**Kick-off: curtain opener robot for I tracks**

Our customer is a home-automation brand that sells online. Its buyers have curtains on an I-section track and want them to open by themselves. We will design an automatic curtain robot: a battery unit that hangs from the existing track and pushes the first glider along. Units that slip, or that buyers cannot get onto the track, come back to the seller, so both points matter.

- Volume: 100,000 a year.
- Track: lower flange 7 to 16 mm wide and 2.5 mm thick, with a flat underside.
- Curtain: 4 kg on its own gliders (allow a friction of 0.2), drawn over 3 m in 70 s at most.
- Size: at most 100 mm along the track and 60 mm front to back, hanging no more than 130 mm below the flange. Mass under 300 g.
- Power: 2 W drive, 3.7 V battery, 6 hours of running on a charge. It charges from a USB-C phone charger at 5 V.
- One person hangs it up without tools.
- A curtain-rod version will follow. It should share the drive and electronics, and buyers should be able to change over without tools.
- People will still drag the curtain by hand, and this must not break the drive.
- A hand may pull the hanging robot down with 100 N. A thumb may press with 40 N on any catch or lever used in hanging or changing it.
- It can open at daylight, and a control on the body stops it.
- Dry rooms, IP20.
- It travels by parcel and must survive a 1 m drop in its carton.

We have our own moulding, machining, sheet-metal and electronics shops, and regular suppliers for castings, extrusions, rubber, springs, fasteners, motors, cells and packaging.

**Design reasoning**

## What the track and curtain ask

The curtain needs 4 kg × 9.81 × 0.2 = 7.8 N. Covering 3 m in 70 s means 43 mm/s. The robot carries no payload, because the cloth hangs on its gliders. The hard cases are grip, a 100 N pull on whatever holds the flange, and a hand dragging the drive backward.

## Pressing a light robot against its track

| Choice | Option | Result |
|---|---|---|
| Grip | Drive the rollers that carry the robot | Even at 300 g, 2.94 N × 0.6 = 1.76 N of grip; fails |
| | **Press a tyre up under the flange** | Grip is set by springs |
| What is sprung | Wheel and motor | The wheel must sink about 14 mm for hanging up; only 3.9 mm is free above the battery, so the body grows 10 mm and the motor leads flex |
| | **Two stems that hold the rollers** | Wheel and leads stay fixed |
| Motor place | Behind the wheel | 16 tyre + 8 bearings + 32 motor + 4 walls = 60 mm, with no clearance |
| | **Inside the wheel** | Fits a body 53 mm deep |
| Rear roller | Hinged arm | 25 N on the roller, 7 mm inside the hinge, swings it open with 175 N mm; a 5.2 N spring at 14.7 mm holds only 76 |
| | **Sliding post** | The roller's load lies square to the travel and cannot open it |

Each lift spring gives 1.7 N/mm. It starts 1.5 mm compressed and the track lifts the stem 7.4 mm, so it presses with 1.7 × 8.9 = 15 N. Two springs less 2.4 N of weight press the tyre with 28 N. At a friction of 0.6 that grips with 16.8 N.

The stems travel 25 mm, and hanging up takes about 14. That costs 1.7 × 15.5 = 26 N per head, which is the price of a firm grip.

## A motor inside the wheel

The tyre is 30 mm across. I estimate losses of 1.9 N in the wheel's bushes and 1.3 N in the rollers.

| Drive wheel | Value |
|---|---|
| Torque needed | (7.8 + 3.2) N × 15 mm = 0.165 N m |
| Gearmotor, 16 mm, 300:1 | 0.2 N m rated; 50 rpm free, or 79 mm/s |
| Current limit | 0.29 N m |
| Gears | 0.2 N m, and 0.6 N m for a moment |
| Tyre slip at a friction of 1 | 28 N × 15 mm = 0.42 N m |

A dragged tyre therefore slips below the gears' momentary limit, but at twice their lasting one. Whether they need a clutch stays open until long drags are tested. Two greased acetal bushes carry the wheel at its ends, so the spring load stays off the gearbox shaft.

A 3 mm D shaft straight in a plastic hub would press on it with roughly 240 MPa at 0.42 N m. A sintered steel stub with a 9.5 mm hexagon spreads this to about 15 MPa.

The gearmotor sits in a cradle that reaches into the drum from behind and stands on two legs on the front shell.

## Jaws that a thumb can open

Each head has a fixed front post and a sliding rear post, with rollers that face each other over the flange. The uprights stand 16.2 mm apart when shut, so a 16 mm flange fits between them. The rollers' faces are 2.4 mm apart when shut and 16.4 mm when open. A paddle draws the rear post back against 5 to 10.5 N. Only the spring keeps the jaw shut, so a forward tug of little more than 2 × 5.2 = 10 N, plus friction, can drop the robot on whoever pulls it. A 100 N pull that slants 6° forward has as much in it, and then only friction is left to hold the jaws. Before release, each slider needs a catch that locks it shut until a thumb frees it, which adds a movement to hanging up. Its place beside the paddle, its strength under a 40 N thumb, and how one thumb frees it and then draws the paddle have to be worked out.

With 100 N on the robot, each roller takes 25 N. The posts are 5.6 by 3 mm, so the fixed one bears 25 N × 7.1 mm / 8.4 mm³ = 21 MPa, or about 23 with the direct pull, and 45 if one head takes it all. The corner at its foot is still sharp, which adds to this locally, and must get a radius before release. So the stem and its post are PC-ABS, which yields at about 50 MPa. Posts of 4.8 by 2.8 mm would work at 30, and at 60 with one head.

## Carriers that change with the track

The drive, battery and board sit in a middle body 45 mm wide. Stem, head and spring sit in a carrier on each side, and a rod version needs only other carriers. Two rigid lugs per carrier take the vertical load. A sprung latch with two hooks only keeps the carrier from being prised off. No wire crosses the joint.

## Six hours of running

Drive energy is 2 W × 6 h = 12 Wh, or 14.1 Wh through a converter at 85 %. One 3500 mAh cell holds 13 Wh, which is too little. Two 18650 cells in parallel hold 3.7 V × 4 Ah = 14.8 Wh.

One board behind the front face has the USB-C socket, charger, step-up converter, motor bridge, radio, light sensor and switch. There are two leads, each with its own plug: two cores to the motor, three to the battery. The motor's lead is gripped in a groove in the cradle, under a guard that keeps it off the tyre.

## Pieces and how they are made

At 100,000 a year, moulds suit nearly every plastic piece.

| Pieces | Material | Process and what it asks |
|---|---|---|
| Shells, covers, plates, control button | ABS | Injection moulded; 1.8 mm shell and 1.4 mm cover walls; side slides for the shells' side windows |
| Cradle, hub, stems, lids | PC-ABS | Injection moulded; the stem parts through its post |
| Latches, sliders, rollers, bushes | Acetal | Injection moulded; a groove in the head clears the scar of the slider's gate |
| Window, light pipe | PC | Polished moulds |
| Tyre | TPE | Moulded over the hub's six keys |
| Drive stub | Sintered steel | Pressed and sintered |
| Roller rivets | Steel C10C | Cold headed, nickel plated, rolled over in the post |
| Springs | Spring steel | Coiled, phosphated |
| Foam pads | Foam | Die cut |
| Board | FR4 | Etched and placed |

Gearmotor, battery pack, connectors, switch, magnets and screws are bought. Left and right carriers need mirrored moulds, except for the rollers and the latch, which serve both sides.

## Closing it up

The front shell lies on its face and takes the front bush, window, button, light pipe and board, then the wheel, the cradle with its motor, and the battery. Both plugs go in while everything is in view. The rear shell carries no wires and closes with four screws. For service, both carriers are unlatched first, because their rear hooks reach into this shell; then the same four screws come out.

In each carrier, the stem, lift spring and latch are laid into the cover. The plate then closes it with six screws, and a ramp on the plate presses the lift spring to length.

## Where it stands against the brief

| Target | Verdict |
|---|---|
| 100,000 a year | Processes suit it; tool capacity not costed |
| Flange 7 to 16 mm | Fits by its nominal sizes, but with under 0.2 mm to spare in all at 16; to be tested, and the posts set wider if it binds |
| 4 kg curtain | Met by working: 13.3 − 3.2 = 10 N against 7.8. Grip is 16.8 N against 7.8 + 1.3 = 9.1, but the friction of 0.6 is assumed and must be measured on real tracks |
| 3 m in 70 s | About 55 s at an estimated 55 mm/s under rated load; to be tested |
| 100 × 60 mm, 130 mm below the flange | Met: 87 over the paddles, 53, and 115 |
| Under 300 g | Met: the pieces add up to about 240 g |
| 2 W, 3.7 V | Met: a 2 W gearmotor, fed from a 3.7 V pack |
| 6 hours | 14.8 / (2 / 0.85 + 0.07) = 6.1 h with the board's 20 mA. Not shown, as the 85 % is estimated and cells age; to be tested, with cells of higher capacity if it falls short |
| USB-C at 5 V | Socket and charger provided; to be tested |
| Hanging up without tools | No tools needed; 26 N per head and the sliders' catches to be tried with users |
| Shared body for rods | Carriers unlatch by hand; the rod carriers are still to be designed and tested |
| Dragging by hand | Gears bear 0.42 N m for a moment, but long drags are to be tested; the motor then generates into its rail, so the clamp diode's heat is to be tested too |
| 100 N pull | Missed when it slants forward: from about 6° only friction keeps the jaws shut, until the sliders have catches. Otherwise to be tested, also slanting and at one end; the fixed post works at about 23 MPa, and at 45 if one head takes it all, with little margin if that pull lasts |
| 40 N thumb | Paddle root about 40 MPa, and the release button lands on ribs; to be tested, with the sliders' catches |
| Daylight opening, stop control | Sensor and button provided; to be tested |
| IP20 | Met; the gap round the wheel is at most 1.3 mm and the USB opening 10 by 3.8, where a 12.5 mm ball must stay out |
| 1 m drop | To be tested once the carton is designed; to go by parcel, the pack also needs its UN 38.3 test |

Weak spots, which stay open:
- The lift springs would tire if often drawn to their 25 mm stop. An earlier stop or a longer spring has to be worked out.
- Moulding scatter may leave a wheel bush loose in its seat, though its flange stays trapped. The crush ribs must be sized to the first mouldings.
- The charger is set to 0.5 A. At 1 A, the screw boss beside it would reach an estimated 72 °C in a 25 °C room, and more in the first minutes, which is warm for ABS. Half the current gives about 25 + 47 / 2 = 49 °C after the first minutes. Both this and the first minutes must be measured before any robot is sold. Charging takes twice as long as at 1 A.
- Rib roots may show as sink marks on the shells; those that do must be thinned.
- There is no brake; the gearbox's friction has to hold the position, which is to be tried with a curtain.

The model doesn't have the sliders' catches or the radius at the fixed posts' feet yet.

design.py (build123d, millimetres) builds the pieces and their assembly, and ends with product, the parts list, where each made piece names the folder of its shop programs. Its other words: bodies: what moves as one, the first standing still; joins: how the copies of a body hold; joints: a tree, each at 0 in the pose drawn; stops: copies that meet at the end of a range; followers: pushed along until they touch; springs: their two ends; cables: drawn only; order: each copy with the way it comes from, and how far; show: about six seconds of the product at work; yearly: how many are made in a year; spec: the ratings, loads, sizes and flows of such a product; drives: what moves each axis. Part 1 of 2:

FILE: design.py
"""Curtain robot with two track carriers. X runs along the track, Y from front to back, Z upward."""
import math
from functools import cache

from build123d import *


DRAFT = 0.7  # degrees
SHUT_OFF = 3  # degrees, on the sides of notches, where steel shuts on steel
ROOT, RIB_ROOT = 0.5, 0.4  # radii at the roots of ribs and bosses; the smaller where the carriers' parts slide past
PLAY = 0.15  # a side, between mouldings that slide

# The pebble that shells and covers are cut from
WIDTH, FRONT, REAR, HEIGHT = 65, 26.2, 26.8, 110.5
SIDE_CURVE = ((3.3, 4.5), (2.2, 10))  # (crown, shoulder) powers of the outline, below and above the middle
FRONT_CURVE = ((3.7, 6.2), (3.7, 6.2))
REAR_CURVE = ((2.7, 3.5), (18, 18))
FRONT_FULL = ((0.66, 0.94), (0.71, 0.97), (0.38, 0.75))  # (handle, corner) of the section at bottom, middle and top; 1 is square
REAR_FULL = ((0.69, 0.96), (0.69, 0.96), (0.92, 0.98))
END_CUT = (0.994, 0.9995)  # the outline stops short of its tips, which leaves a flat to stand on
LEVELS = (0.2, 0.4, 0.56, 0.7, 0.8, 0.87, 0.92, 0.955, 0.978, 0.991, 0.997, 0.9993, 1)  # of half the height

# Shells
SIDE, WALL, RIB = 22.5, 1.8, 1
LIP, LIP_HIGH = 0.85, 1.2
WINDOW_D, WINDOW_Z, LENS_D = 9.4, 77.3, 5.6
BUTTON_D, BUTTON_Z = 8, 60.6
BUTTON_PLAY, SWITCH_TRAVEL = 0.3, 0.25  # the button stands clear of the switch
BUTTON_TRAVEL = BUTTON_PLAY + SWITCH_TRAVEL
LAMP_D, LAMP_Z = 2.2, 51.7
PORT, PORT_Z = (10, 3.8), 23
SEAT_Y = -23.8  # flat behind window, button and lamp
CASE_SCREWS = [(s * 13.5, z) for z in (9, 86) for s in (-1, 1)]
CASE_JOINT, CASE_FLOOR, CASE_PILOT, TUBE_D, TUBE_BORE = -12.5, 1.8, (1.7, 8, 10.8), 7.1, 5.1
BOSS_D, PILOT_D, SCREW_HOLE = 3.8, 1.35, 2  # for 1.7 mm screws

# Board and battery
BOARD_Y, BOARD_T, BOARD_HALF, BOARD_Z, BOARD_NECK = -18.1, 1.2, 18.5, (16, 92), (10.5, 81.5)
BOARD_TAB = (6.5, 6.5)  # half width and lower end; it brings the battery's socket out from under the pack
BOARD_SCREWS = [(s * 12, z) for z in (22, 66) for s in (-1, 1)]
SWITCH_HIGH, USB_HIGH, SOCKET_HIGH, PLUG_HIGH, PIN_PITCH = 4.3, 7.5, 6, 8, 2
BATTERY_SOCKET, MOTOR_SOCKET = (0, 10), (0, 68.5)
CELL_D, CELL_PITCH, PACK_Y, PACK_Z, PACK_LONG = 18.8, 18.6, 5, 13.3, 68
KEEPER_X, KEEPER_Z, PACK_STOP_X = 15.5, (38, 74), 8.4
PAD, PAD_CORNER, PAD_Z, PAD_ROOM, SADDLE_PITCH = (26, 8, 2), 1, (32, 68), 1.3, 5

# Drive
WHEEL_D, WHEEL_Z, WHEEL_Y, WHEEL_GAP = 30, 100.2, (-15.5, 11.4), 0.5
CHEEK_D, CHEEK_T = 29.4, 2
MAGNET, MAGNET_R, MAGNET_COUNT, MAGNET_ANGLE = (3, 1), 11.7, 4, 113
DRUM_D, DRUM_BORE, DRUM_KEYS, DRUM_KEY = 27.2, 23.8, 6, (1.2, 1.7)
JOURNAL_D, FRONT_SEAT, BUSH_LONG, BUSH_FLANGE, RUN = 6.2, 8.6, 3, 0.8, 0.2
CRUSH_D, CRUSH, CRUSH_RIBS = 1, 0.1, 12  # ribs that hold each bush in its seat
REAR_PRESS = 0.09  # of the rear bush, whose flange is also captive between the drum and the cradle
MOTOR_Y, GEARBOX, MOTOR_CAN, MOTOR_PILOT = -8, (16, 12), (15.5, 12, 18.6), (6, 1)  # 16GA-030: across, (flats,) long
MOTOR_BACK = MOTOR_Y + GEARBOX[1] + MOTOR_CAN[2]
MOTOR_HOLES, MOTOR_THREAD, TAG_PITCH, TAG_LONG = [(s * 5.5, 0) for s in (-1, 1)], (2, 3.6), 9, 1.5  # 16GA-030
SHAFT_D, SHAFT_FLAT, SHAFT_LONG = 3, 2.5, 10  # 16GA-030 D shaft
STUB_HEX, STUB_CORNER, STUB_HEAD, STUB_FLOOR, STUB_PLAY = 9.5, 1, 3, 1.2, 0.06
CRADLE_D, CRADLE_BORE, CRADLE_FLOOR, CRADLE_Y = 19.5, 16.6, 1.2, (12.4, 14.2)
EARS = [(s * 16.9, -7.9) for s in (-1, 1)]  # from the wheel's axis; the gate's scar on one clears the shell
LEG_D, LEG_BORE, LEG_Y, LEG_SEAT, PEG_DEEP = 6, 4.1, -9, 0.6, 3  # the cradle stands on a hollow leg under each ear
GUARD_R, GUARD_ANGLE = (15.6, 17.2), 32  # between the tyre and the leads
LEAD_X, LEAD_Z, LEAD_D, RAIL_WIDE, RAIL_END, PRESS = 6.3, 83, 1.1, 3.8, -5, 0.06

# Carriers, given for the right one
COVER_X, COVER_TOP, COVER_WALL, COVER_EDGE = SIDE + PLAY, 88.5, 1.4, 0.5
GROOVES, GROOVE_Y, GROOVE = ((22.6, 46.5), (20.8, 44), (19, 41.5)), 26, (0.7, 0.3)  # half axes of ellipses; width and depth
GROOVE_ENDS = (24.7, 87.5)  # least x, greatest z
PLATE_T = 1.2
PLATE_X = COVER_X + PLATE_T
PLATE_SCREW_Y, PLATE_SCREW_Z = (-12.5, 10.5), (45.5, 65.5, 79)  # a screw above and below each hook, and two by the spring's seat
PLATE_SCREWS = [(y, z) for y in PLATE_SCREW_Y for z in PLATE_SCREW_Z]
PLATE_RIB_X, PLATE_RIB_Z = 26.8, (20, 64)  # their crests; where the lower and the upper pair begin
DIMPLE_X, DIMPLE_D, PILOT_FLOOR_X = (24.2, 25.3), (3.8, 5.8), (30.6, 30.6, 29.75)
LUG, LUG_Y, LUG_Z, LUG_TIP, LUG_NOSE = (10, 1.6), -7, (26, 83.5), 17.4, 0.8  # the lugs are in their sockets before the hooks touch
BUMPER = (28, 3)  # the carrier bears on the body at the root of each lug
RELEASE_Z, RELEASE_HIGH, RELEASE_X, RELEASE_PROUD, RELEASE_TRAVEL = 55.5, 14.7, (22.8, 28.5), 0.3, 1.8
RELEASE_RIBS = ((23.9, 12), (25.4, 8), (26.9, 4))  # x, length
BAR_HIGH, BAR_X, BAR_BACK = 6, (22.7, 23.75), 25.45
WING_HIGH, WING_X, WING_Y = 12.6, 23.9, (-10.5, 8.5, 18.5)  # the front wing's end, and both ends of the rear one
HOOK_Y, HOOK_T, HOOK_X, BARB, BARB_LEAN = (-13.2, 14), 1.8, (18.2, SIDE - WALL - 0.17), 1.4, 10  # the lean draws the carrier tight, and locks itself
LATCH_SPRING_X, LATCH_SEAT, LATCH_STOP = 27, -20.4, (27.4, 11.5)
STEM_Y, STEM_WIDE, NECK_X, LIFT = -1, 12, (23.1, 30), 25
STEM_X, STEM_WEB, CHANNEL, FOOT_Z, FOOT_EAR = (24, 29.6), 1.2, 4.8, (23, 24.5), (1.3, 2.5)
FOOT_STOPS, CROSS_RIB_Z, FLUTE, FLUTE_PITCH = (2.6, 5.4), 14, 1.4, 8.2
SPRING_X, SPRING_TOP, SEAT_RAMP = 26.15, 85.5, (1.6, 2.4)
GUIDE_Z = FOOT_Z[0] + FOOT_EAR[1] + LIFT
GUIDE_Y = STEM_WIDE / 2 + PLAY
NOTCH_WIDE = STEM_WIDE + 1.1  # for the stem, at the cover's rim

# Heads
HEAD_X, HEAD_Y, HEAD_Z = (23.1, 33.9), (-24, 22), (95.4, 105.6)
HEAD_WALL, HEAD_RIM, LID_T, LID_TAB_END = 1.7, 1.2, 1.2, 17.4
HEAD_MID = sum(HEAD_Z) / 2
POST_X, POST_WIDE, POST_T, POST_OUT, TRACK_Y = 28.6, 5.6, 3, 11.1, -5.5  # POST_OUT: outer faces from the track's middle
AXLE_Z, AXLE_LONG, POST_EDGE, OPENING = 115.2, 7.2, 0.5, 14  # opens for the 16 mm flange of an I track
ROLLER_D, ROLLER_T, ROLLER_WEB, ROLLER_EDGE = 9.8, 2.6, 1.8, 0.6
RIVET_D, RIVET_SHOULDER, RIVET_HEAD, RIVET_ROLL, RIVET_HOLLOW = 2, (2.8, 2), (4.2, 0.6), (3.4, 0.45), (1.2, 1)
POST_Y = TRACK_Y + POST_OUT - POST_T  # front face of the sliding post
SHOE_X, SHOE_Y, SHOE_HIGH, SHOE_BORE, SHOE_FLOOR = (25.05, 31.85), (-14, 6), 6.4, 4.8, 1.5
GATE_RELIEF = (3.6, 0.5)  # width and depth
BULKHEAD_Y, BULKHEAD_T = TRACK_Y - POST_OUT + POST_T / 2, 1.3  # under the fixed post
GUIDE_SCREW, GUIDE_HEAD, GUIDE_THREAD, GUIDE_SEAT, GUIDE_PILOT = (2, 42), (5.5, 0.5), 6, HEAD_Y[1] - 0.5, 1.6  # the sliding post runs on its shank
LID_BOSS, LID_BOSS_Y = 4.2, (-22, BULKHEAD_Y - BULKHEAD_T / 2 + 0.1)  # the screw draws it against the bulkhead, draft on draft
LID_BARB, LID_BARB_X, LID_BARB_Y = 0.55, (32, 33), 19  # on the tip of each prong
PADDLE_D, PADDLE_T, PADDLE_NECK, PADDLE_KNEE, PADDLE_REACH, PADDLE_LEAN = 8.3, 1.9, 2.6, (35.2, 3.8), 6.9, 46
NECK_FRONT, WEB_HEEL, WEB_REACH = 1.6, (34.3, 6.7), 6.5  # a web behind the paddle

# Springs: wire, outside, active coils, free length, fitted length
LIFT_SPRING = (0.75, 4.4, 39, 62.5, SPRING_TOP - FOOT_Z[1])  # 1.7 N/mm: 2.5 N at rest, 15 N on the track
LATCH_SPRING = (0.4, 2.8, 13, 14.8, STEM_Y - GUIDE_Y - RIB - 0.1 - LATCH_SEAT)
POST_SPRING_Y = (SHOE_Y[0] + SHOE_FLOOR, GUIDE_SEAT)
POST_SPRING = (0.5, 4.3, 31, 48, POST_SPRING_Y[1] - POST_SPRING_Y[0])  # 0.375 N/mm: 5.2 N shut, 10.5 N wide open

CUT, KEEP = Mode.SUBTRACT, Mode.INTERSECT
LOW = (Align.CENTER, Align.CENTER, Align.MIN)


# Features. A sketch across X has the axes (y, z), one across Y (x, z), one across Z (x, y).

def across(axis, at):
    return {"x": Plane.YZ.offset(at), "y": Plane.XZ.offset(-at), "z": Plane.XY.offset(at)}[axis]


def draw_out(sketch, axis, start, end, mode=Mode.ADD, draft=DRAFT):
    """Extrudes a sketch from start to end, narrowing by the draft."""
    extrude(sketch, abs(end - start), dir=Vector(*((end - start) * (axis == a) for a in "xyz")).normalized(), taper=draft, mode=mode)


def boss(axis, start, end, d, spots=((0, 0),), mode=Mode.ADD, draft=DRAFT):
    """Round bosses or holes, d across at start."""
    with BuildSketch(across(axis, start)) as circles:
        with Locations(*spots):
            Circle(d / 2)
    draw_out(circles.sketch, axis, start, end, mode, draft)


def pad(axis, start, end, us, vs, mode=Mode.ADD, draft=DRAFT, radius=0):
    """A rib or pocket that spans us by vs at start."""
    with BuildSketch(across(axis, start)) as outline:
        with Locations((sum(us) / 2, sum(vs) / 2)):
            Rectangle(abs(us[1] - us[0]), abs(vs[1] - vs[0]))
        if radius:
            fillet(outline.vertices(), radius)
    draw_out(outline.sketch, axis, start, end, mode, draft)


def inside_corners(part):
    """The edges along which two faces meet in a sharp hollow corner."""
    sides = {}
    for face in part.faces():
        for edge in face.edges():
            sides.setdefault(edge, []).append(face.normal_at(edge @ 0.5))
    hollow = [edge for edge, normals in sides.items() if normals[0].cross(normals[-1]).dot(edge % 0.5) < -0.4]
    return ShapeList(sorted(hollow, key=lambda edge: [round(v, 2) for v in edge @ 0.5]))


def about(middle, size):
    return middle - size / 2, middle + size / 2


def grown(span, by):
    return span[0] - by, span[1] + by


# Skin

def plan(level, way, wall=0.0):
    """The right quarter of the pebble's section at a level (-1 to 1), as Bezier poles; way is -1 in front, 1 behind."""
    upper = level > 0

    def size(full, curve):
        crown, shoulder = curve[upper]
        return (full - wall) * (1 - abs(level * END_CUT[upper]) ** crown) ** (1 / (shoulder * (1 + 0.03 * wall)))

    a = size(WIDTH / 2, SIDE_CURVE)
    b = size(REAR, REAR_CURVE) if way > 0 else -size(FRONT, FRONT_CURVE)
    full = REAR_FULL if way > 0 else FRONT_FULL
    handle, corner = (middle + (end - middle) * level ** 6 + 0.008 * wall for middle, end in zip(full[1], full[2 * upper]))
    lean = math.tan(math.radians(DRAFT + 0.2))
    return [Vector(x, y, HEIGHT / 2 + level * (HEIGHT / 2 - wall - lean * abs(y))) for x, y in ((a, 0), (a, handle * b), (corner * a, corner * b), (handle * a, b), (0, b))]


@cache
def skin_faces(wall):
    """The pebble's surface, lofted through its sections and closed by a small roof at each end."""
    sections = []
    for level in (*(-t for t in LEVELS[::-1]), 0, *LEVELS):
        quarters = [[Vector(s * p.X, p.Y, p.Z) for p in plan(level, way, wall)[::s * way]] for s, way in ((1, 1), (-1, 1), (-1, -1), (1, -1))]
        sections.append(Wire([Edge.make_bezier(*poles) for poles in quarters]))
    lofted = Shell.make_loft(sections).faces()
    halves = {}
    for way in (-1, 1):
        faces = [face for face in lofted if face.center().Y * way > 0]
        edges = ShapeList(edge for face in faces for edge in face.edges()).sort_by(Axis.Z)
        for rim in (edges[:2], edges[-2:]):
            arch = Wire(rim)
            faces.append(Face(Wire([*rim, Edge.make_line(arch @ 1, arch @ 0)])))
        halves[way] = faces
    return halves


def closed(faces):
    return Solid(Shell(faces)).fix()


@cache
def skin(wall=0.0):
    """The whole pebble, or the room inside a wall."""
    return closed([*skin_faces(wall)[-1], *skin_faces(wall)[1]])


def seam_face(wall):
    return Face(Wire([edge for face in skin_faces(wall)[-1] for edge in face.edges() if abs(edge.center().Y) < 1e-4]))


@cache
def half_skin(way, wall=0.0):
    """Its front (-1) or rear (1) half."""
    return closed([*skin_faces(wall)[way], seam_face(wall)])


@cache
def flank(wall=0.0, start=COVER_X):
    """What lies of it to the right of start."""
    with BuildPart() as cap:
        add(skin(wall))
        split(bisect_by=across("x", start), keep=Keep.TOP)
    return cap.part


def front_face(x):
    """y of the pebble's front at x, at half height."""
    return (Edge.make_bezier(*plan(0, -1)) & across("x", x)).center().Y


# Shells

def hollow_half(way):
    """A half of the middle body, flat on both sides."""
    with BuildPart() as shell:
        add(half_skin(way))
        pad("y", 0, way * 30, (-SIDE, SIDE), (-5, HEIGHT + 5), KEEP, 0)
        with BuildPart(mode=CUT):
            add(half_skin(way, WALL))
            pad("y", 0, way * 30, grown((-SIDE, SIDE), -WALL), (-5, HEIGHT + 5), KEEP, 0.6)
        fillet(inside_corners(shell.part), WALL / 2)
    return shell.part


def seam_outline(inset):
    """The outline of the body where the shells meet, set in."""
    with BuildSketch(Plane.XZ) as outline:
        add(Plane.XZ.to_local_coords(seam_face(inset)))
        Rectangle(2 * (SIDE - inset), 3 * HEIGHT, mode=KEEP)
    return outline.sketch


def wheel_opening(way, mode=CUT):
    """Widest at the seam, so that its edges lean by the shut-off angle."""
    past, front = 2, WHEEL_Y[0] - WHEEL_GAP
    start, end = -way * past, CRADLE_Y[1] + WHEEL_GAP if way > 0 else front
    with BuildSketch(across("y", start)) as arch:
        with Locations((0, WHEEL_Z)):
            Circle(WHEEL_D / 2 + WHEEL_GAP + (past - front) * math.tan(math.radians(SHUT_OFF)))
            Rectangle(2 * WHEEL_D, WHEEL_D, align=(Align.CENTER, Align.MIN), mode=KEEP)
    draw_out(arch.sketch, "y", start, end, mode, SHUT_OFF)


def side_windows(way, s, mode=CUT):
    """The window for one hook of the carrier on the side s, and in front the sockets for its lugs."""
    outside, inside = s * SIDE, s * (SIDE - WALL - 0.6)
    if way < 0:
        for z in LUG_Z:
            pad("x", outside, inside, about(LUG_Y, LUG[0] + 2 * PLAY), about(z, LUG[1] + 2 * PLAY), mode, 0)
    y = HOOK_Y[way > 0]
    pad("x", outside, inside, (y - 0.1, y + HOOK_T + RELEASE_TRAVEL + 0.2), about(RELEASE_Z, BAR_HIGH + 0.6), mode, 0)


def battery_room():
    with BuildSketch(Plane.XY.offset(PACK_Z)) as outline:
        with Locations((0, PACK_Y)):
            SlotCenterToCenter(CELL_PITCH, CELL_D + 2 * PLAY)
    extrude(outline.sketch, PACK_LONG, mode=CUT)


def within_shell():
    """Trims ribs and bosses half way into the wall."""
    add(skin(WALL / 2), mode=KEEP)


LEG_SPOTS = [(x, WHEEL_Z + z) for x, z in EARS]


def make_front_shell():
    """Everything is built into it and plugged while it lies open."""
    boss_face = WHEEL_Y[0] - RUN - BUSH_FLANGE
    with BuildPart() as shell:
        add(hollow_half(-1))
        with BuildPart():
            for z in KEEPER_Z:
                for s in (-1, 1):
                    pad("y", -FRONT, -0.5, (s * KEEPER_X, s * (SIDE - WALL / 2)), about(z, RIB + 0.5), draft=0.55)
            battery_room()
            for x in about(0, 2 * PACK_STOP_X):
                pad("y", -FRONT, -0.5, about(x, RIB + 0.4), (0, PACK_Z + 0.1), draft=0.55)
            boss("y", -FRONT, LEG_Y, BOSS_D + 0.4, LEG_SPOTS)
            for x, z in LEG_SPOTS:
                pad("y", -FRONT, LEG_Y - LEG_SEAT - ROOT - 0.2, (x, math.copysign(SIDE - WALL / 2, x)), about(z, RIB + 0.4))
            boss("y", -FRONT, CASE_JOINT, 4.7, CASE_SCREWS)
            boss("y", -FRONT, BOARD_Y, BOSS_D + 0.2, BOARD_SCREWS)
            boss("y", -FRONT, boss_face, FRONT_SEAT + 3, [(0, WHEEL_Z)])
            within_shell()
        fillet(inside_corners(shell.part), ROOT)
        with BuildPart():
            pad("y", -FRONT, SEAT_Y, about(0, 13), (LAMP_Z - 4, WINDOW_Z + 7), radius=5)
            within_shell()
        extrude(seam_outline(LIP + 0.1) - seam_outline(WALL - 0.03), LIP_HIGH, dir=(0, 1, 0))
        wheel_opening(-1)
        for s in (-1, 1):
            side_windows(-1, s)
        for deep, spots in zip(CASE_PILOT[1:], (CASE_SCREWS[:2], CASE_SCREWS[2:])):
            boss("y", CASE_JOINT, CASE_JOINT - deep, CASE_PILOT[0], spots, CUT, 0.6)
        boss("y", CASE_JOINT, CASE_JOINT - 0.4, 2.4, CASE_SCREWS, CUT, 45)
        boss("y", BOARD_Y, -23.5, PILOT_D, BOARD_SCREWS, CUT, 0)
        boss("y", LEG_Y, -21, PILOT_D + 0.05, LEG_SPOTS, CUT, 0.6)
        boss("y", boss_face, boss_face - BUSH_LONG, FRONT_SEAT, [(0, WHEEL_Z)], CUT, 0)
        with BuildPart(mode=CUT):
            boss("y", boss_face, -FRONT, FRONT_SEAT - 1.2, [(0, WHEEL_Z)], draft=2)
            add(skin(WALL), mode=KEEP)
        with BuildSketch(across("y", SEAT_Y + 1)):
            for d, z in ((WINDOW_D + 0.2, WINDOW_Z), (BUTTON_D + 0.4, BUTTON_Z), (LAMP_D, LAMP_Z)):
                with Locations((0, z)):
                    Circle(d / 2)
            with Locations((0, PORT_Z)):
                SlotOverall(*PORT)  # clears a USB-C plug's shell, 8.25 x 2.4
        extrude(amount=5, mode=CUT)
    return shell.part


def make_rear_shell():
    """A lid without wires: it presses the pack home, and its pegs steady the cradle's legs."""
    peg_end = CRADLE_Y[1] - PEG_DEEP
    with BuildPart() as shell:
        add(hollow_half(1))
        extrude(seam_outline(LIP), LIP_HIGH + 0.2, dir=(0, 1, 0), mode=CUT)
        with BuildPart():
            for z in PAD_Z:
                for row in about(z, SADDLE_PITCH):
                    pad("y", REAR, PACK_Y + 2, grown((-SIDE, SIDE), -WALL / 2), about(row, RIB + 0.4), draft=0.55)
            battery_room()
            pad("y", PACK_Y, PACK_Y + CELL_D / 2 + PAD_ROOM, about(0, PAD[0] + 1), (PACK_Z, PACK_Z + PACK_LONG), CUT, 0)
            boss("y", REAR, peg_end + 0.6, LEG_BORE + 0.15, LEG_SPOTS)
            boss("y", peg_end + 0.6, peg_end, LEG_BORE - 0.3, LEG_SPOTS, draft=30)
            for x, z in LEG_SPOTS:
                pad("y", REAR, CRADLE_Y[1] + 1, (x, math.copysign(SIDE - WALL / 2, x)), about(z, RIB + 0.3))
            for x, z in CASE_SCREWS[:2]:
                pad("y", REAR, 2, about(x, RIB + 0.6), (0, z))
            for x, z in CASE_SCREWS[2:]:
                pad("y", REAR, 2, (x, math.copysign(SIDE - WALL / 2, x)), about(z, RIB + 0.6))
            within_shell()
        with BuildPart():  # tubes for the case screws
            boss("y", REAR, CASE_JOINT, TUBE_D, CASE_SCREWS, draft=0.6)
            within_shell()
        fillet(inside_corners(shell.part).filter_by(lambda edge: edge.center().Y > 1.9 and abs(edge.center().Y - peg_end - 0.6) > 0.01), ROOT)
        boss("y", REAR + 1, CASE_JOINT + CASE_FLOOR, TUBE_BORE, CASE_SCREWS, CUT, 0.6)
        boss("y", CASE_JOINT, CASE_JOINT + CASE_FLOOR, 2.3, CASE_SCREWS, CUT, 0)
        boss("y", peg_end, 24, LEG_BORE - 2.1, LEG_SPOTS, CUT, 0.6)
        wheel_opening(1)
        for s in (-1, 1):
            side_windows(1, s)
    return shell.part


# What sits in the front face; z points out of it, from the seat behind

def make_light_window():
    """Smoked, so that it looks black and still lets daylight through."""
    high = SEAT_Y + FRONT - 0.1
    with BuildPart() as window:
        boss("z", 0, high, WINDOW_D, draft=0)
        boss("z", 0, -1, WINDOW_D + 2.4, draft=0)
        boss("z", -1, high - 1.4, WINDOW_D - 2.6, mode=CUT, draft=2)
        boss("z", high, high - 0.3, LENS_D, mode=CUT, draft=45)
    return window.part


def make_control_button():
    high, pin_end = SEAT_Y + FRONT + 0.1, SEAT_Y - BOARD_Y + SWITCH_HIGH + BUTTON_PLAY
    with BuildPart() as button:
        boss("z", 0, high, BUTTON_D, draft=0)
        fillet(button.edges().sort_by(Axis.Z)[-1], 0.3)
        boss("z", 0, -0.9, BUTTON_D + 2.2, draft=0)
        boss("z", -0.9, high - 1.3, BUTTON_D - 2.4, mode=CUT, draft=2)
        boss("z", high - 1.3, pin_end, 2.2, draft=1)
    return button.part


def make_light_pipe():
    with BuildPart() as pipe:
        boss("z", 0, 1.4, LAMP_D - 0.2, draft=0)
        boss("z", 0, -1, LAMP_D + 2, draft=0)
        boss("z", -1, SEAT_Y - BOARD_Y + 1.5, LAMP_D + 0.4, draft=2)
    return pipe.part


# Board, its bought parts and the battery

def make_main_board():
    (low, top), (neck, shoulder), (tab, tip) = BOARD_Z, BOARD_NECK, BOARD_TAB
    with BuildPart() as board:
        with BuildSketch() as outline:
            Polygon((0, tip), (tab, tip), (tab, low), (BOARD_HALF, low), (BOARD_HALF, shoulder), (neck, shoulder), (neck, top), (0, top), align=None)
            with Locations(*[(BOARD_HALF, z) for z in KEEPER_Z]):
                Rectangle(2 * (BOARD_HALF - KEEPER_X + 0.3), 2.4, mode=CUT)
            mirror(about=Plane.YZ)
            fillet(outline.vertices(), 1)
            with Locations(*BOARD_SCREWS):
                Circle(SCREW_HOLE / 2, mode=CUT)
        extrude(amount=BOARD_T)
    return board.part


def make_usb_socket():
    """Upright USB-C receptacle: mouth 8.34 x 2.56, tongue 6.69 x 0.7."""
    with BuildPart() as socket:
        pad("z", 0, USB_HIGH, about(0, 8.94), about(0, 3.16), draft=0, radius=1.5)
        pad("z", USB_HIGH, USB_HIGH - 6.2, about(0, 8.34), about(0, 2.56), CUT, 0, 1.2)
        pad("z", 1, USB_HIGH - 1.5, about(0, 6.69), about(0, 0.7), draft=0)
    return socket.part


def make_tact_switch():
    with BuildPart() as switch:
        Box(6, 6, 3.5, align=LOW)
        boss("z", 3.5, 2 - SWITCH_TRAVEL, 3.6, mode=CUT, draft=0)
    return switch.part


def make_switch_plunger():
    with BuildPart() as plunger:
        boss("z", 2, SWITCH_HIGH, 3.5, draft=0)
    return plunger.part


def make_socket(ways):
    """JST PH header with its keyway."""
    long = (ways + 1) * PIN_PITCH
    with BuildPart() as socket:
        Box(long - 0.1, 4.5, SOCKET_HIGH, align=LOW)
        pad("z", SOCKET_HIGH, 1.2, about(0, long - 1.2), about(0, 3.4), CUT, 0)
        pad("z", SOCKET_HIGH, 1.2, about(0, 1.6), (0, 3), CUT, 0)
    return socket.part


def make_plug(ways):
    long = (ways + 1) * PIN_PITCH
    with BuildPart() as plug:
        pad("z", 1.2, SOCKET_HIGH, about(0, long - 1.2 + PRESS), about(0, 3.4 + PRESS), draft=0)
        pad("z", 1.2, SOCKET_HIGH, about(0, 1.4), (0, 2.2), draft=0)
        pad("z", SOCKET_HIGH, PLUG_HIGH, about(0, long - 0.2), about(0, 4.4), draft=0)
    return plug.part


def make_battery_pack():
    """Two sleeved 18650 cells, with the protection board in the valley between them."""
    with BuildPart() as pack:
        boss("z", 0, PACK_LONG, CELL_D, [(x, 0) for x in about(0, CELL_PITCH)], draft=0)
        pad("z", 0.5, PACK_LONG - 0.5, about(0, CELL_PITCH), (-5.5, CELL_D / 2 - 0.4), draft=0)
        pad("z", 8, 42, about(0, 10), (-CELL_D / 2 + 0.2, 0), draft=0)
    return pack.part


def make_foam_pad():
    with BuildPart() as foam:
        pad("z", 0, PAD[2], about(0, PAD[0]), about(0, PAD[1]), draft=0, radius=PAD_CORNER)
    return foam.part


# Drive; the origin lies on the wheel's axis, which is Y

def make_gearmotor():
    """16 mm gearmotor without its shaft."""
    (box_d, box_long), (can_d, flats, _) = GEARBOX, MOTOR_CAN
    with BuildPart() as motor:
        boss("y", MOTOR_Y + box_long, MOTOR_BACK, can_d, draft=0)
        pad("y", MOTOR_Y, MOTOR_BACK, about(0, box_d), about(0, flats), KEEP, 0)
        boss("y", MOTOR_Y, MOTOR_Y + box_long, box_d, draft=0)
        chamfer(motor.edges().sort_by(Axis.Y)[0], 0.3)
        boss("y", MOTOR_Y, MOTOR_Y - MOTOR_PILOT[1], MOTOR_PILOT[0], draft=0)
        boss("y", MOTOR_BACK, MOTOR_BACK + 1, 4.8, draft=0)
        for x in about(0, TAG_PITCH):
            pad("y", MOTOR_BACK, MOTOR_BACK + TAG_LONG, about(x, 0.4), about(0, 1.5), draft=0)
        boss("y", MOTOR_Y - MOTOR_PILOT[1], MOTOR_Y + 4, SHAFT_D + 0.04, mode=CUT, draft=0)
        boss("y", MOTOR_Y, MOTOR_Y + MOTOR_THREAD[1], MOTOR_THREAD[0], MOTOR_HOLES, CUT, 0)
    return motor.part


def d_profile(play=0.0):
    with BuildSketch() as profile:
        Circle((SHAFT_D + play) / 2)
        with Locations((0, SHAFT_FLAT + play / 2)):
            Rectangle(2 * SHAFT_D, SHAFT_D, mode=CUT)
    return profile.sketch


def make_motor_shaft():
    with BuildPart() as shaft:
        extrude(across("y", MOTOR_Y) * d_profile(), SHAFT_LONG)
        boss("y", MOTOR_Y + 4, MOTOR_Y - 2, SHAFT_D, draft=0)
    return shaft.part


def under_wheel(inner=0.0):
    """The sector that the guard covers."""
    reach = 2 * GUARD_R[1]
    half = reach * math.tan(math.radians(GUARD_ANGLE))
    with BuildSketch() as sector:
        Circle(GUARD_R[1])
        Polygon((0, 0), (-half, -reach), (half, -reach), align=None, mode=KEEP)
        if inner:
            Circle(inner, mode=CUT)
    return sector.sketch


def lead_groove(mode=CUT, far=0):
    """Takes the motor's two leads, one over the other, and narrows until it grips them."""
    middle = LEAD_Z - WHEEL_Z
    pad("y", CRADLE_Y[1], RAIL_END, about(LEAD_X, LEAD_D + 0.3), (middle - 3 - far, middle + LEAD_D + 0.2), mode, 0.55)


def make_motor_cradle():
    """A cup that holds the gearmotor inside the drum; its flange is the wheel's rear cheek, and carries two legs and the guard."""
    face, back = CRADLE_Y
    rail = (LEAD_Z - LEAD_D - 0.2 - WHEEL_Z, LEAD_Z + LEAD_D + 1 - WHEEL_Z)
    with BuildPart() as cradle:
        with BuildSketch(across("y", face)) as flange:
            Circle(CHEEK_D / 2)
            add(under_wheel())
            for ear in EARS:
                SlotCenterPoint((0.75 * ear[0], 0.75 * ear[1]), ear, LEG_D + 0.1)
            with Locations((LEAD_X, sum(rail) / 2)):
                Rectangle(RAIL_WIDE + 0.2, rail[1] - rail[0] + 0.2)
        draw_out(flange.sketch, "y", face, back, draft=1)
        seat = face - BUSH_LONG - BUSH_FLANGE
        boss("y", face, face - BUSH_FLANGE - 0.2, CRADLE_D + 0.14, draft=5)
        fillet(inside_corners(cradle.part).filter_by(GeomType.CIRCLE), 0.3)  # it clears the bush's chamfer
        boss("y", face, seat + 0.1, CRADLE_D, draft=0)
        boss("y", seat + 0.1, MOTOR_Y - CRADLE_FLOOR, CRADLE_D - 0.3, draft=1)
        boss("y", back, MOTOR_Y, CRADLE_BORE, mode=CUT, draft=0.55)
        fillet(inside_corners(cradle.part).sort_by(Axis.Y)[0], ROOT)
        boss("y", MOTOR_Y, MOTOR_Y - CRADLE_FLOOR, MOTOR_PILOT[0] + 0.1, mode=CUT, draft=0)
        boss("y", MOTOR_Y, MOTOR_Y - CRADLE_FLOOR, MOTOR_THREAD[0] + 0.2, MOTOR_HOLES, CUT, 0)
        boss("y", face, LEG_Y - LEG_SEAT, LEG_D, EARS, draft=0.65)
        boss("y", back, LEG_Y + CRADLE_FLOOR, LEG_BORE, EARS, CUT, 0.65)
        boss("y", back, back - 0.3, LEG_BORE + 0.5, EARS, CUT, 45)
        boss("y", LEG_Y - LEG_SEAT, LEG_Y, BOSS_D + 0.25, EARS, CUT, 12)
        boss("y", LEG_Y, LEG_Y + CRADLE_FLOOR, SCREW_HOLE, EARS, CUT, 0)
        draw_out(across("y", face) * under_wheel(GUARD_R[0]), "y", face, WHEEL_Y[0])
        fillet(inside_corners(cradle.part).filter_by_position(Axis.Z, *about(-GUARD_R[0], 0.01)), ROOT)
        pad("y", face, RAIL_END, about(LEAD_X, RAIL_WIDE), rail, draft=0.55)
        lead_groove()
    return cradle.part


def drum(mode=Mode.ADD):
    """The keyed outside of the drum, from the cheek backward."""
    start = WHEEL_Y[0] + CHEEK_T
    with BuildSketch(across("y", start)) as outline:
        Circle(DRUM_D / 2)
        with PolarLocations(DRUM_D / 2, DRUM_KEYS):
            Rectangle(*DRUM_KEY)
    draw_out(outline.sketch, "y", start, WHEEL_Y[1], mode)


MAGNET_SPOTS = [(MAGNET_R * math.cos(a), MAGNET_R * math.sin(a)) for a in (math.radians(MAGNET_ANGLE + k * 360 / MAGNET_COUNT) for k in range(MAGNET_COUNT))]


def hexagon(play=0.0):
    with BuildSketch() as outline:
        RegularPolygon(STUB_HEX / 2 + play, 6, major_radius=False)
        fillet(outline.vertices(), STUB_CORNER + play)
    return outline.sketch


def make_drive_stub():
    """Takes the torque from the D shaft to the hub, and is the wheel's front journal; z points forward from the cheek."""
    tip = RUN + BUSH_FLANGE + BUSH_LONG
    with BuildPart() as stub:
        extrude(hexagon(), -STUB_HEAD)
        boss("z", 0, tip - 0.25, JOURNAL_D, draft=0)
        boss("z", tip - 0.25, tip, JOURNAL_D - 0.3, draft=40)
        extrude(d_profile(STUB_PLAY), tip, both=True, mode=CUT)
    return stub.part


@cache
def make_wheel_hub():
    face, end = WHEEL_Y
    floor = face + STUB_HEAD
    with BuildPart() as hub:
        boss("y", face + CHEEK_T, face, CHEEK_D, draft=1)
        fillet(hub.edges().sort_by(Axis.Y)[0], 0.4)
        drum()
        boss("y", end, face + CHEEK_T, DRUM_BORE, mode=CUT, draft=0.8)
        boss("y", end, end - 0.25, DRUM_BORE + 0.4, mode=CUT, draft=45)
        boss("y", face + CHEEK_T, floor + STUB_FLOOR, STUB_HEX + 4.5)
        fillet(inside_corners(hub.part).filter_by(GeomType.CIRCLE).filter_by(lambda edge: edge.radius < DRUM_BORE / 2), CHEEK_T / 2)
        extrude(across("y", face) * hexagon(STUB_PLAY), -STUB_HEAD, mode=CUT)  # the stub slips in without straining the hub
        draw_out(across("y", face) * hexagon(STUB_PLAY + 0.3), "y", face, face + 0.3, CUT, 45)
        boss("y", floor + STUB_FLOOR, floor, SHAFT_D + 0.8, mode=CUT, draft=12)
        boss("y", face, face + MAGNET[1], MAGNET[0] + 0.15, MAGNET_SPOTS, CUT, 0)
    return hub.part


def make_tyre():
    """Moulded over the drum and its keys."""
    with BuildPart() as tyre:
        boss("y", WHEEL_Y[0] + CHEEK_T, WHEEL_Y[1], WHEEL_D, draft=0)
        fillet(tyre.edges().filter_by(GeomType.CIRCLE).sort_by(Axis.Y)[-1], 0.3)
        drum(CUT)
    return tyre.part


def bush(bore, outside, flange, rib_r):
    """A greased flanged bush along z, from the flange's bearing face, with crush ribs at rib_r."""
    with BuildPart() as ring:
        boss("z", 0, BUSH_LONG, outside, draft=0)
        chamfer(ring.edges().sort_by(Axis.Z)[-1], 0.2)
        boss("z", 0, -BUSH_FLANGE, flange, draft=0)
        boss("z", -BUSH_FLANGE, BUSH_LONG, bore, mode=CUT, draft=0)
        boss("z", -BUSH_FLANGE, 0, bore + 0.9, mode=CUT, draft=20)
        boss("z", 0, BUSH_LONG - 0.3, CRUSH_D, [(at.position.X, at.position.Y) for at in PolarLocations(rib_r, CRUSH_RIBS)], draft=0)
    return ring.part


def make_front_bush():
    return bush(JOURNAL_D + RUN + 0.05, FRONT_SEAT + PRESS, FRONT_SEAT + 2.8, (FRONT_SEAT - CRUSH_D) / 2 + CRUSH)


def make_rear_bush():
    return bush(CRADLE_D - REAR_PRESS, DRUM_BORE - 2 * RUN - 0.05, DRUM_D, (CRADLE_D + CRUSH_D) / 2 - CRUSH)


# Carriers

def mirrored(right):
    with BuildPart() as left:
        add(mirror(right, about=Plane.YZ, mode=Mode.PRIVATE))
    return left.part


def cover_notches(mode=CUT, far=0):
    """Openings for the release button and the stem. Their sides lean by the shut-off angle."""
    lean, (inner, outer) = math.tan(math.radians(SHUT_OFF)), (RELEASE_X[0] - 1, RELEASE_X[1] + 0.2)
    with BuildSketch(across("y", LATCH_SEAT + RELEASE_TRAVEL)) as notch:
        top = RELEASE_HIGH / 2 + PLAY
        mouth = top + (outer - inner) * lean
        with Locations((0, RELEASE_Z)):
            Polygon((inner, -mouth), (outer, -top), (outer, top), (inner, mouth), align=None)
        fillet(notch.vertices().group_by(Axis.X)[-1], 1.6)
    extrude(notch.sketch, 12 + far, dir=(0, -1, 0), mode=mode)
    pad("x", COVER_X, STEM_X[1] + PLAY, about(STEM_Y, NOTCH_WIDE), (COVER_TOP - COVER_WALL - 1.2, COVER_TOP + 2 + far), mode, SHUT_OFF)


@cache
def make_right_cover():
    inner = WIDTH / 2
    with BuildPart() as cover:
        add(flank())
        pad("x", COVER_X, inner + 1, (-30, 30), (-5, COVER_TOP), KEEP)
        fillet(cover.faces().sort_by(Axis.Z)[-1].edges().filter_by(GeomType.LINE, reverse=True), COVER_EDGE)
        with BuildPart(mode=CUT):
            add(flank(COVER_WALL))
            pad("x", COVER_X, inner, (-30, 30), (-5, COVER_TOP - COVER_WALL), KEEP)
        fillet(inside_corners(cover.part), COVER_WALL / 2)
        with BuildPart():
            for s in (-1, 1):  # the stem's guides, whose lower ends stop its lift
                pad("x", PLATE_X, inner, (STEM_Y + s * (GUIDE_Y + 0.06), STEM_Y + s * (GUIDE_Y + 0.06 + RIB)), (GUIDE_Z, COVER_TOP - 1), draft=-0.6)
            pad("x", STEM_X[1] + PLAY, inner, about(STEM_Y, STEM_WIDE + 1), (GUIDE_Z + 1, GUIDE_Z + 1 + RIB), draft=0)
            for s in (-1, 1):  # a channel for the latch's spring, whose ends stop the button
                z = RELEASE_Z + s * (LATCH_SPRING[1] / 2 + 0.2 + RIB / 2)
                pad("x", BAR_BACK + 0.1, inner, (LATCH_SEAT + RELEASE_TRAVEL + 0.06, STEM_Y - GUIDE_Y - RIB / 2), about(z, RIB), draft=-0.6)
            for span in ((STEM_Y + GUIDE_Y + RIB / 2, LATCH_STOP[1] - 0.03), (HOOK_Y[1] + HOOK_T, REAR)):  # behind the rear wing; the first keeps the latch in against its spring
                pad("x", BAR_BACK + 0.1, inner, span, about(RELEASE_Z, RIB), draft=-0.6)
            pad("x", PLATE_X, inner, (-FRONT, REAR), about(CROSS_RIB_Z, RIB), draft=-0.6)
            for y in FOOT_STOPS:  # the stem lands on these ribs
                for s in (-1, 1):
                    pad("x", PLATE_X, inner, about(STEM_Y + s * y, RIB), (CROSS_RIB_Z, FOOT_Z[0] - 0.05), draft=-0.6)
            boss("x", DIMPLE_X[1], inner, BOSS_D, PLATE_SCREWS, draft=-DRAFT)
            add(flank(COVER_WALL / 2), mode=KEEP)
        fillet(inside_corners(cover.part).filter_by(lambda edge: edge.center().X > PLATE_X + 0.01), RIB_ROOT)
        with BuildPart(mode=CUT):  # three curved grooves in front and three behind
            with BuildSketch(across("x", GROOVE_ENDS[0])):
                with Locations((-GROOVE_Y, RELEASE_Z), (GROOVE_Y, RELEASE_Z)):
                    for a, c in GROOVES:
                        Ellipse(a + GROOVE[0] / 2, c + GROOVE[0] / 2)
                        Ellipse(a - GROOVE[0] / 2, c - GROOVE[0] / 2, mode=CUT)
                Rectangle(2 * GROOVE_Y - 2, 2 * GROOVE_ENDS[1], mode=KEEP)
            extrude(amount=inner)
            add(flank(GROOVE[1]), mode=CUT)
        for z, floor in zip(PLATE_SCREW_Z, PILOT_FLOOR_X):
            boss("x", DIMPLE_X[1], floor, PILOT_D + 0.05, [(y, z) for y in PLATE_SCREW_Y], CUT, 0.6)
        cover_notches()
    return cover.part


def make_left_cover():
    return mirrored(make_right_cover())


@cache
def make_right_plate():
    """Closes the carrier toward the body."""
    with BuildPart() as plate:
        extrude(flank(COVER_WALL + PLAY, PLATE_X).faces().filter_by(GeomType.PLANE).sort_by(Axis.X)[0], PLATE_T, dir=(-1, 0, 0))
        pad("x", COVER_X, PLATE_X, (-30, 30), (COVER_TOP - COVER_WALL - PLAY, HEIGHT), CUT, 0)
        fillet(plate.faces().sort_by(Axis.Z)[-1].edges().sort_by(SortBy.LENGTH)[:2], COVER_WALL / 2)
        pad("x", COVER_X, PLATE_X, about(STEM_Y, NOTCH_WIDE - 3 * PLAY), (SPRING_TOP, COVER_TOP), draft=0)
        pad("x", COVER_X, PLATE_X, (-30, LATCH_SEAT - 0.7), about(RELEASE_Z, RELEASE_HIGH + 0.5), CUT, 0)
        pad("x", COVER_X, PLATE_X, (HOOK_Y[0] - BARB - 0.4, HOOK_Y[1] + HOOK_T + RELEASE_TRAVEL + 0.2), about(RELEASE_Z, BAR_HIGH + 2 * PLAY), CUT, 0)
        boss("x", PLATE_X, DIMPLE_X[1], DIMPLE_D[1], PLATE_SCREWS, draft=3)
        for y in PLATE_SCREW_Y:
            pad("x", PLATE_X, PLATE_RIB_X, about(y, PLATE_T), (PLATE_RIB_Z[0], PLATE_SCREW_Z[0] - BOSS_D / 2 - 0.3))
        for y in about(STEM_Y, FLUTE_PITCH):  # these run in the stem's flutes, and stiffen the spring's seat
            pad("x", PLATE_X, PLATE_RIB_X, about(y, RIB), (PLATE_RIB_Z[1], COVER_TOP), draft=0.55)
        fillet(inside_corners(plate.part).filter_by_position(Axis.X, *about(PLATE_X, 0.01)), RIB_ROOT)
        boss("x", COVER_X, DIMPLE_X[0], DIMPLE_D[0], PLATE_SCREWS, CUT, 3)
        boss("x", DIMPLE_X[0], DIMPLE_X[1], SCREW_HOLE, PLATE_SCREWS, CUT, 0)
        for z in LUG_Z:  # the lugs carry the body
            pad("x", COVER_X, SIDE, about(0, BUMPER[0]), about(z, BUMPER[1]), draft=0)
            pad("x", SIDE, LUG_TIP + LUG_NOSE, about(LUG_Y, LUG[0]), about(z, LUG[1]), draft=0.55)
            pad("x", LUG_TIP + LUG_NOSE, LUG_TIP, about(LUG_Y, LUG[0] - 0.1), about(z, LUG[1] - 0.1), draft=30)
        reach, (run, rise) = STEM_X[1] - STEM_WEB - PLAY, SEAT_RAMP
        pad("x", PLATE_X, reach, about(STEM_Y, CHANNEL - 0.5), (SPRING_TOP, COVER_TOP))
        with BuildSketch(across("y", STEM_Y)):  # the seat's ramp passes over the free spring's end and presses it down
            Polygon((reach - run, SPRING_TOP), (reach, SPRING_TOP), (reach, SPRING_TOP + rise), align=None)
        extrude(amount=CHANNEL / 2, both=True, mode=CUT)
    return plate.part


def make_left_plate():
    return mirrored(make_right_plate())


def make_release_latch():
    """The ribbed button and its bar with two hooks; z = 0 is its middle. A wing behind each hook takes its pull to the plate, so the bar only ties them."""
    inner, outer = RELEASE_X
    face = [(x, front_face(x) - RELEASE_PROUD) for x in (inner, (inner + outer) / 2, outer)]
    (front_end, rear_start, rear_end), (stop_x, stop_y) = WING_Y, LATCH_STOP
    with BuildPart() as latch:
        with BuildSketch():
            with BuildLine():
                ThreePointArc(*face)
                Polyline(face[2], (outer, LATCH_SEAT), (BAR_BACK, LATCH_SEAT), (WING_X, LATCH_SEAT - 2.7), (inner, LATCH_SEAT - 2.7), face[0])
            make_face()
        extrude(amount=RELEASE_HIGH / 2, both=True, taper=DRAFT)
        pad("y", 0, -30, (inner - 3, outer + 0.01), about(0, RELEASE_HIGH + 0.02), KEEP, 0, 1.5)
        for x, long in RELEASE_RIBS:
            for end in about(0, long):
                boss("z", 0, end, 1, [(x, front_face(x) - RELEASE_PROUD + 0.15)])
        for span in ((LATCH_SEAT - 3, front_end), (rear_start, rear_end)):
            for end in about(0, WING_HIGH):
                pad("z", 0, end, (WING_X, BAR_BACK), span, draft=0.55)
        with BuildSketch():
            nose, heel, (tip, catch) = HOOK_Y[0] - BARB - 0.1, HOOK_Y[1] + HOOK_T, HOOK_X
            barb = catch - BARB * math.tan(math.radians(BARB_LEAN))
            back = (WING_X + BAR_BACK) / 2
            Polygon((BAR_X[0], nose), (back, nose), (back, front_end), (BAR_X[1], front_end + 0.5), (BAR_X[1], rear_start - 0.5), (back, rear_start), (back, stop_y), (stop_x, stop_y),
                    (stop_x, stop_y + HOOK_T), (back, stop_y + HOOK_T), (back, heel), (BAR_X[0], heel), align=None)
            for y in HOOK_Y:
                Polygon((BAR_X[1], y + HOOK_T), (tip, y + HOOK_T), (tip, y + 0.3), (barb - 0.3, y - BARB), (barb, y - BARB), (catch, y), (BAR_X[1], y), align=None)
        extrude(amount=BAR_HIGH / 2, both=True)
        boss("y", LATCH_SEAT - 0.3, LATCH_SEAT + 2, LATCH_SPRING[1] - 2 * LATCH_SPRING[0] + 0.05, [(LATCH_SPRING_X, 0)], draft=5)  # the spring is pushed onto it
    return latch.part


def post(outer, way, draft=0):
    """A roller post, whose outer face lies at y = outer and whose axle points along way."""
    inner, end, spot = outer + way * POST_T, outer + way * AXLE_LONG, [(POST_X, AXLE_Z)]
    with BuildPart(mode=Mode.PRIVATE) as upright:
        pad("y", outer, inner, about(POST_X, POST_WIDE), (HEAD_Z[1] - (HEAD_WALL / 2 if way > 0 else HEAD_WALL + 1), AXLE_Z), draft=0)
        boss("y", outer, inner, POST_WIDE, spot, draft=0)
        fillet(upright.faces().sort_by(Axis.Y)[-(way < 0)].edges().sort_by(Axis.Z)[1:], POST_EDGE)
    add(upright.part)
    boss("y", inner, end, POST_WIDE, spot, draft=draft)
    boss("y", outer, end, RIVET_D + 0.15, spot, CUT, 0)


def head_room(mode=CUT):
    """The box's hollow, the rebate for its lid and the slot for the sliding post."""
    pad("x", HEAD_X[1], HEAD_X[0] + HEAD_WALL, grown(HEAD_Y, -HEAD_WALL), grown(HEAD_Z, -HEAD_WALL), mode, 0.6)
    pad("x", HEAD_X[1], HEAD_X[1] - LID_T, grown(HEAD_Y, -HEAD_RIM), grown(HEAD_Z, -HEAD_RIM), mode, 0)
    pad("x", HEAD_X[1], POST_X - POST_WIDE / 2 - PLAY, grown((POST_Y, POST_Y + POST_T + OPENING), 0.085), (HEAD_MID, HEAD_Z[1] + 1), mode, 0.6)


def gate_relief():
    """A groove in the box's floor, along which the scar of the slider's gate runs free."""
    wide, deep = GATE_RELIEF
    floor = HEAD_X[0] + HEAD_WALL
    pad("x", floor, floor - deep, (PADDLE_KNEE[1] - 1, PADDLE_KNEE[1] + OPENING + 1.8), about(HEAD_MID, wide), CUT, 30)


ON_GUIDE = [(POST_X, HEAD_MID)]

def rear_openings(mode=CUT):
    """The spring goes in through the rear wall, and the guide screw's head shuts the hole; two pockets take the lid's barbs."""
    wall = HEAD_Y[1] - HEAD_WALL - 0.3
    boss("y", HEAD_Y[1], GUIDE_SEAT, GUIDE_HEAD[0] + 0.2, ON_GUIDE, mode, 0)
    boss("y", GUIDE_SEAT, wall, POST_SPRING[1] + 0.2, ON_GUIDE, mode, 0)
    for s, z in zip((-1, 1), grown(HEAD_Z, -HEAD_RIM - 0.1)):
        pad("y", HEAD_Y[1], LID_BARB_Y - 0.2, (LID_BARB_X[0] - 0.1, LID_BARB_X[1] + 0.05), (z + s * (LID_BARB + 0.08), z - s * 1.1), mode, 0.55)


@cache
def make_right_stem():
    """Stem, head box and fixed post in one piece, parted through the post. It slides greased in its cover."""
    wide = about(STEM_Y, STEM_WIDE)
    with BuildPart() as stem:
        for end in HEAD_X:
            pad("x", POST_X, end, HEAD_Y, HEAD_Z, radius=0.6)
        fillet(stem.faces().sort_by(Axis.X)[0].edges(), 0.4)
        for end in NECK_X:
            pad("x", POST_X, end, wide, (COVER_TOP + 0.25, HEAD_Z[0] + 0.5))
        fillet(stem.edges().filter_by_position(Axis.X, *about(NECK_X[1], 0.01)).filter_by(Axis.Z), 0.9)
        for end in STEM_X:
            pad("x", POST_X, end, wide, (FOOT_Z[0], COVER_TOP + 0.8))
        pad("x", POST_X, STEM_X[0], grown(wide, FOOT_EAR[0]), (FOOT_Z[0], FOOT_Z[0] + FOOT_EAR[1]))
        for middle, size in ((STEM_Y, CHANNEL), *((y, FLUTE) for y in about(STEM_Y, FLUTE_PITCH))):
            pad("x", NECK_X[0], STEM_X[1] - STEM_WEB, about(middle, size), (FOOT_Z[1], HEAD_Z[0] - 0.3), CUT, 0.6)
        fillet(inside_corners(stem.part).filter_by(Axis.Z).filter_by_position(Axis.X, *about(STEM_X[1] - STEM_WEB, 0.01)), ROOT)
        head_room()
        pad("x", HEAD_X[0] + 1, HEAD_X[1] - LID_T, about(BULKHEAD_Y, BULKHEAD_T), grown(HEAD_Z, -1))
        fillet(inside_corners(stem.part).filter_by_position(Axis.Z, *grown(HEAD_Z, -HEAD_RIM - 0.1)).filter_by_position(Axis.X, HEAD_X[0], HEAD_X[1] - LID_T - 0.1), ROOT)
        gate_relief()
        boss("y", *about(BULKHEAD_Y, BULKHEAD_T), GUIDE_SCREW[0] + 0.15, ON_GUIDE, CUT, 0)
        rear_openings()
        post(TRACK_Y - POST_OUT, 1)
    return stem.part


def make_left_stem():
    return mirrored(make_right_stem())


def lid_boss_holes(mode=CUT):
    """The pilot hole for the guide screw, and a window that keeps the boss from marking the lid's face."""
    boss("y", *LID_BOSS_Y, GUIDE_PILOT + 0.05, ON_GUIDE, mode, 0.5)
    pad("y", *LID_BOSS_Y, (POST_X + LID_BOSS / 2, HEAD_X[1] - LID_T), about(HEAD_MID, LID_BOSS - 1.8), mode, 0.55)


@cache
def make_right_lid():
    """Its prongs snap in behind, and the guide screw holds it in front."""
    inner, high, (nose, catch) = HEAD_X[1] - LID_T, grown(HEAD_Z, -HEAD_RIM - 0.1), LID_BARB_X
    long = grown(HEAD_Y, -HEAD_RIM - 0.1)
    with BuildPart() as lid:
        pad("x", inner, HEAD_X[1], long, high, draft=0)
        pad("x", HEAD_X[1], POST_X + POST_WIDE / 2 + PLAY, (POST_Y + 0.1, LID_TAB_END), (HEAD_Z[1] - HEAD_WALL, HEAD_Z[1] - 0.05), draft=0)
        pad("x", inner, HEAD_X[1], (NECK_FRONT - 0.4, HEAD_Y[1]), about(HEAD_MID, PADDLE_NECK + 0.8), CUT, 0, 1)
        pad("x", inner, POST_X - LID_BOSS / 2, LID_BOSS_Y, about(HEAD_MID, LID_BOSS))
        lid_boss_holes()
        with BuildSketch(across("y", long[1])):
            for s, z in zip((-1, 1), high):
                Polygon(*[(nose, z - s), (catch, z - s), (catch, z + s * LID_BARB), (catch - 0.35, z + s * LID_BARB), (nose, z)][::s], align=None)
        extrude(amount=long[1] - LID_BARB_Y)
    return lid.part


def make_left_lid():
    return mirrored(make_right_lid())


BLADE = Plane((*PADDLE_KNEE, HEAD_MID), x_dir=Vector(1, 0, 0).rotate(Axis.Z, PADDLE_LEAN), z_dir=(0, 0, 1))  # x along the paddle, y out of its back


def on_blade(along, behind):
    point = BLADE.from_local_coords((along, behind, 0))
    return point.X, point.Y


@cache
def make_right_slider():
    """Shoe, rear post and thumb paddle in one piece, parted at the paddle's knee."""
    r, neck = PADDLE_D / 2, PADDLE_NECK / 2
    with BuildPart() as slider:
        for end in SHOE_Y:
            pad("y", PADDLE_KNEE[1], end, SHOE_X, about(HEAD_MID, SHOE_HIGH), draft=0.55, radius=0.4)
        post(TRACK_Y + POST_OUT, -1, DRAFT)
        with BuildSketch(Plane(BLADE.origin, BLADE.x_dir, -BLADE.y_dir)):
            with BuildLine():
                rim = CenterArc((PADDLE_REACH, 0), r, 0, 125)
                Spline(rim @ 1, (0, neck - 0.1), tangents=[rim % 1, (-1, -0.15)])
                Polyline((0, neck - 0.1), (0, 0), rim @ 0)
            make_face()
            mirror(about=Plane.XZ)
        extrude(amount=PADDLE_T / 2, both=True)
        root, wall = SHOE_X[1] - 0.5, HEAD_X[1] + 0.3
        with BuildSketch(across("z", HEAD_MID)):
            Polygon((root, NECK_FRONT), (HEAD_X[1], NECK_FRONT), on_blade(0, -PADDLE_T / 2), on_blade(WEB_REACH, 0), on_blade(WEB_REACH, PADDLE_T / 2),
                    WEB_HEEL, (wall, SHOE_Y[1]), (root, SHOE_Y[1]), align=None)
        extrude(amount=neck, both=True)
        boss("y", SHOE_Y[1], POST_SPRING_Y[0], SHOE_BORE, ON_GUIDE, CUT, 0.55)
        boss("y", POST_SPRING_Y[0], SHOE_Y[0], GUIDE_SCREW[0] + RUN, ON_GUIDE, CUT, 0)
    return slider.part


def make_left_slider():
    return mirrored(make_right_slider())


def make_track_roller():
    with BuildPart() as roller:
        boss("z", 0, ROLLER_T, ROLLER_D, draft=0)
        fillet(roller.edges().filter_by(GeomType.CIRCLE), ROLLER_EDGE)
        boss("z", 0, ROLLER_T, RIVET_SHOULDER[0] + RUN, mode=CUT, draft=0)
        boss("z", ROLLER_T, ROLLER_WEB, RIVET_HEAD[0] + 0.5, mode=CUT, draft=3)
    return roller.part


def make_roller_rivet():
    """As set; z = 0 is the post's outer face."""
    shoulder = AXLE_LONG + RIVET_SHOULDER[1]
    with BuildPart() as rivet:
        boss("z", 0, -RIVET_ROLL[1], RIVET_ROLL[0], draft=0)
        fillet(rivet.edges().sort_by(Axis.Z)[0], 0.4)
        boss("z", 0, AXLE_LONG, RIVET_D, draft=0)
        boss("z", AXLE_LONG, shoulder, RIVET_SHOULDER[0], draft=0)
        boss("z", shoulder, shoulder + RIVET_HEAD[1], RIVET_HEAD[0], draft=0)
        fillet(rivet.edges().sort_by(Axis.Z)[-1], 0.2)
        boss("z", -RIVET_ROLL[1], RIVET_HOLLOW[1], RIVET_HOLLOW[0], mode=CUT, draft=0)
        boss("z", -RIVET_ROLL[1], 0, RIVET_HOLLOW[0] + 0.8, mode=CUT, draft=42)
    return rivet.part


def spring(sizes):
    """The room that the coil fills as fitted."""
    wire, outside, _, _, fitted = sizes
    with BuildPart() as coil:
        boss("z", 0, fitted, outside, draft=0)
        boss("z", 0, fitted, outside - 2 * wire, mode=CUT, draft=0)
    return coil.part


def make_lift_spring():
    return spring(LIFT_SPRING)


def make_latch_spring():
    return spring(LATCH_SPRING)


def make_post_spring():
    return spring(POST_SPRING)


# Standard parts

def make_screw(d, long, head, high, point):
    """A pan head screw with a cross recess."""
    with BuildPart() as screw:
        boss("z", 0, high, head, draft=0)
        fillet(screw.edges().sort_by(Axis.Z)[-1], high * 0.45)
        boss("z", 0, point - long, d, draft=0)
        boss("z", point - long, -long, d, draft=26)
        for size in ((0.55 * head, 0.14 * head), (0.14 * head, 0.55 * head)):
            pad("z", high, high * 0.4, about(0, size[0]), about(0, size[1]), CUT, 0)
    return screw.part


def make_guide_screw():
    """A washer head screw for plastics with a plain shank."""
    with BuildPart() as screw:
        add(make_screw(*GUIDE_SCREW, 3.8, 1.66, 0.8))
        boss("z", 0, GUIDE_HEAD[1], GUIDE_HEAD[0], draft=0)
    return screw.part


def make_magnet():
    with BuildPart() as magnet:
        boss("z", 0, MAGNET[1], MAGNET[0], draft=0)
    return magnet.part


def facing(x, y, z, way):
    """Places a piece with its z along way; its x stays along X where it can."""
    return Plane((x, y, z), x_dir=(0, 1, 0) if way[0] else (1, 0, 0), z_dir=way).location


FORWARD, BACKWARD = (0, -1, 0), (0, 1, 0)
SIDES = (("left", -1), ("right", 1))
ROLLER_PLACES = [(s * POST_X, way) for _, s in SIDES for way in (1, -1)]  # front, then rear

if __name__ == "__main__":
    axis = Pos(0, 0, WHEEL_Z)
    board_back = BOARD_Y + BOARD_T
    latch = make_release_latch()
    roller, rivet, magnet, foam = make_track_roller(), make_roller_rivet(), make_magnet(), make_foam_pad()
    lift_spring, latch_spring, post_spring = make_lift_spring(), make_latch_spring(), make_post_spring()
    case_screw, inner_screw = make_screw(2, 8, 3.8, 1.66, 1.6), make_screw(1.7, 6, 3.2, 1.41, 1.36)
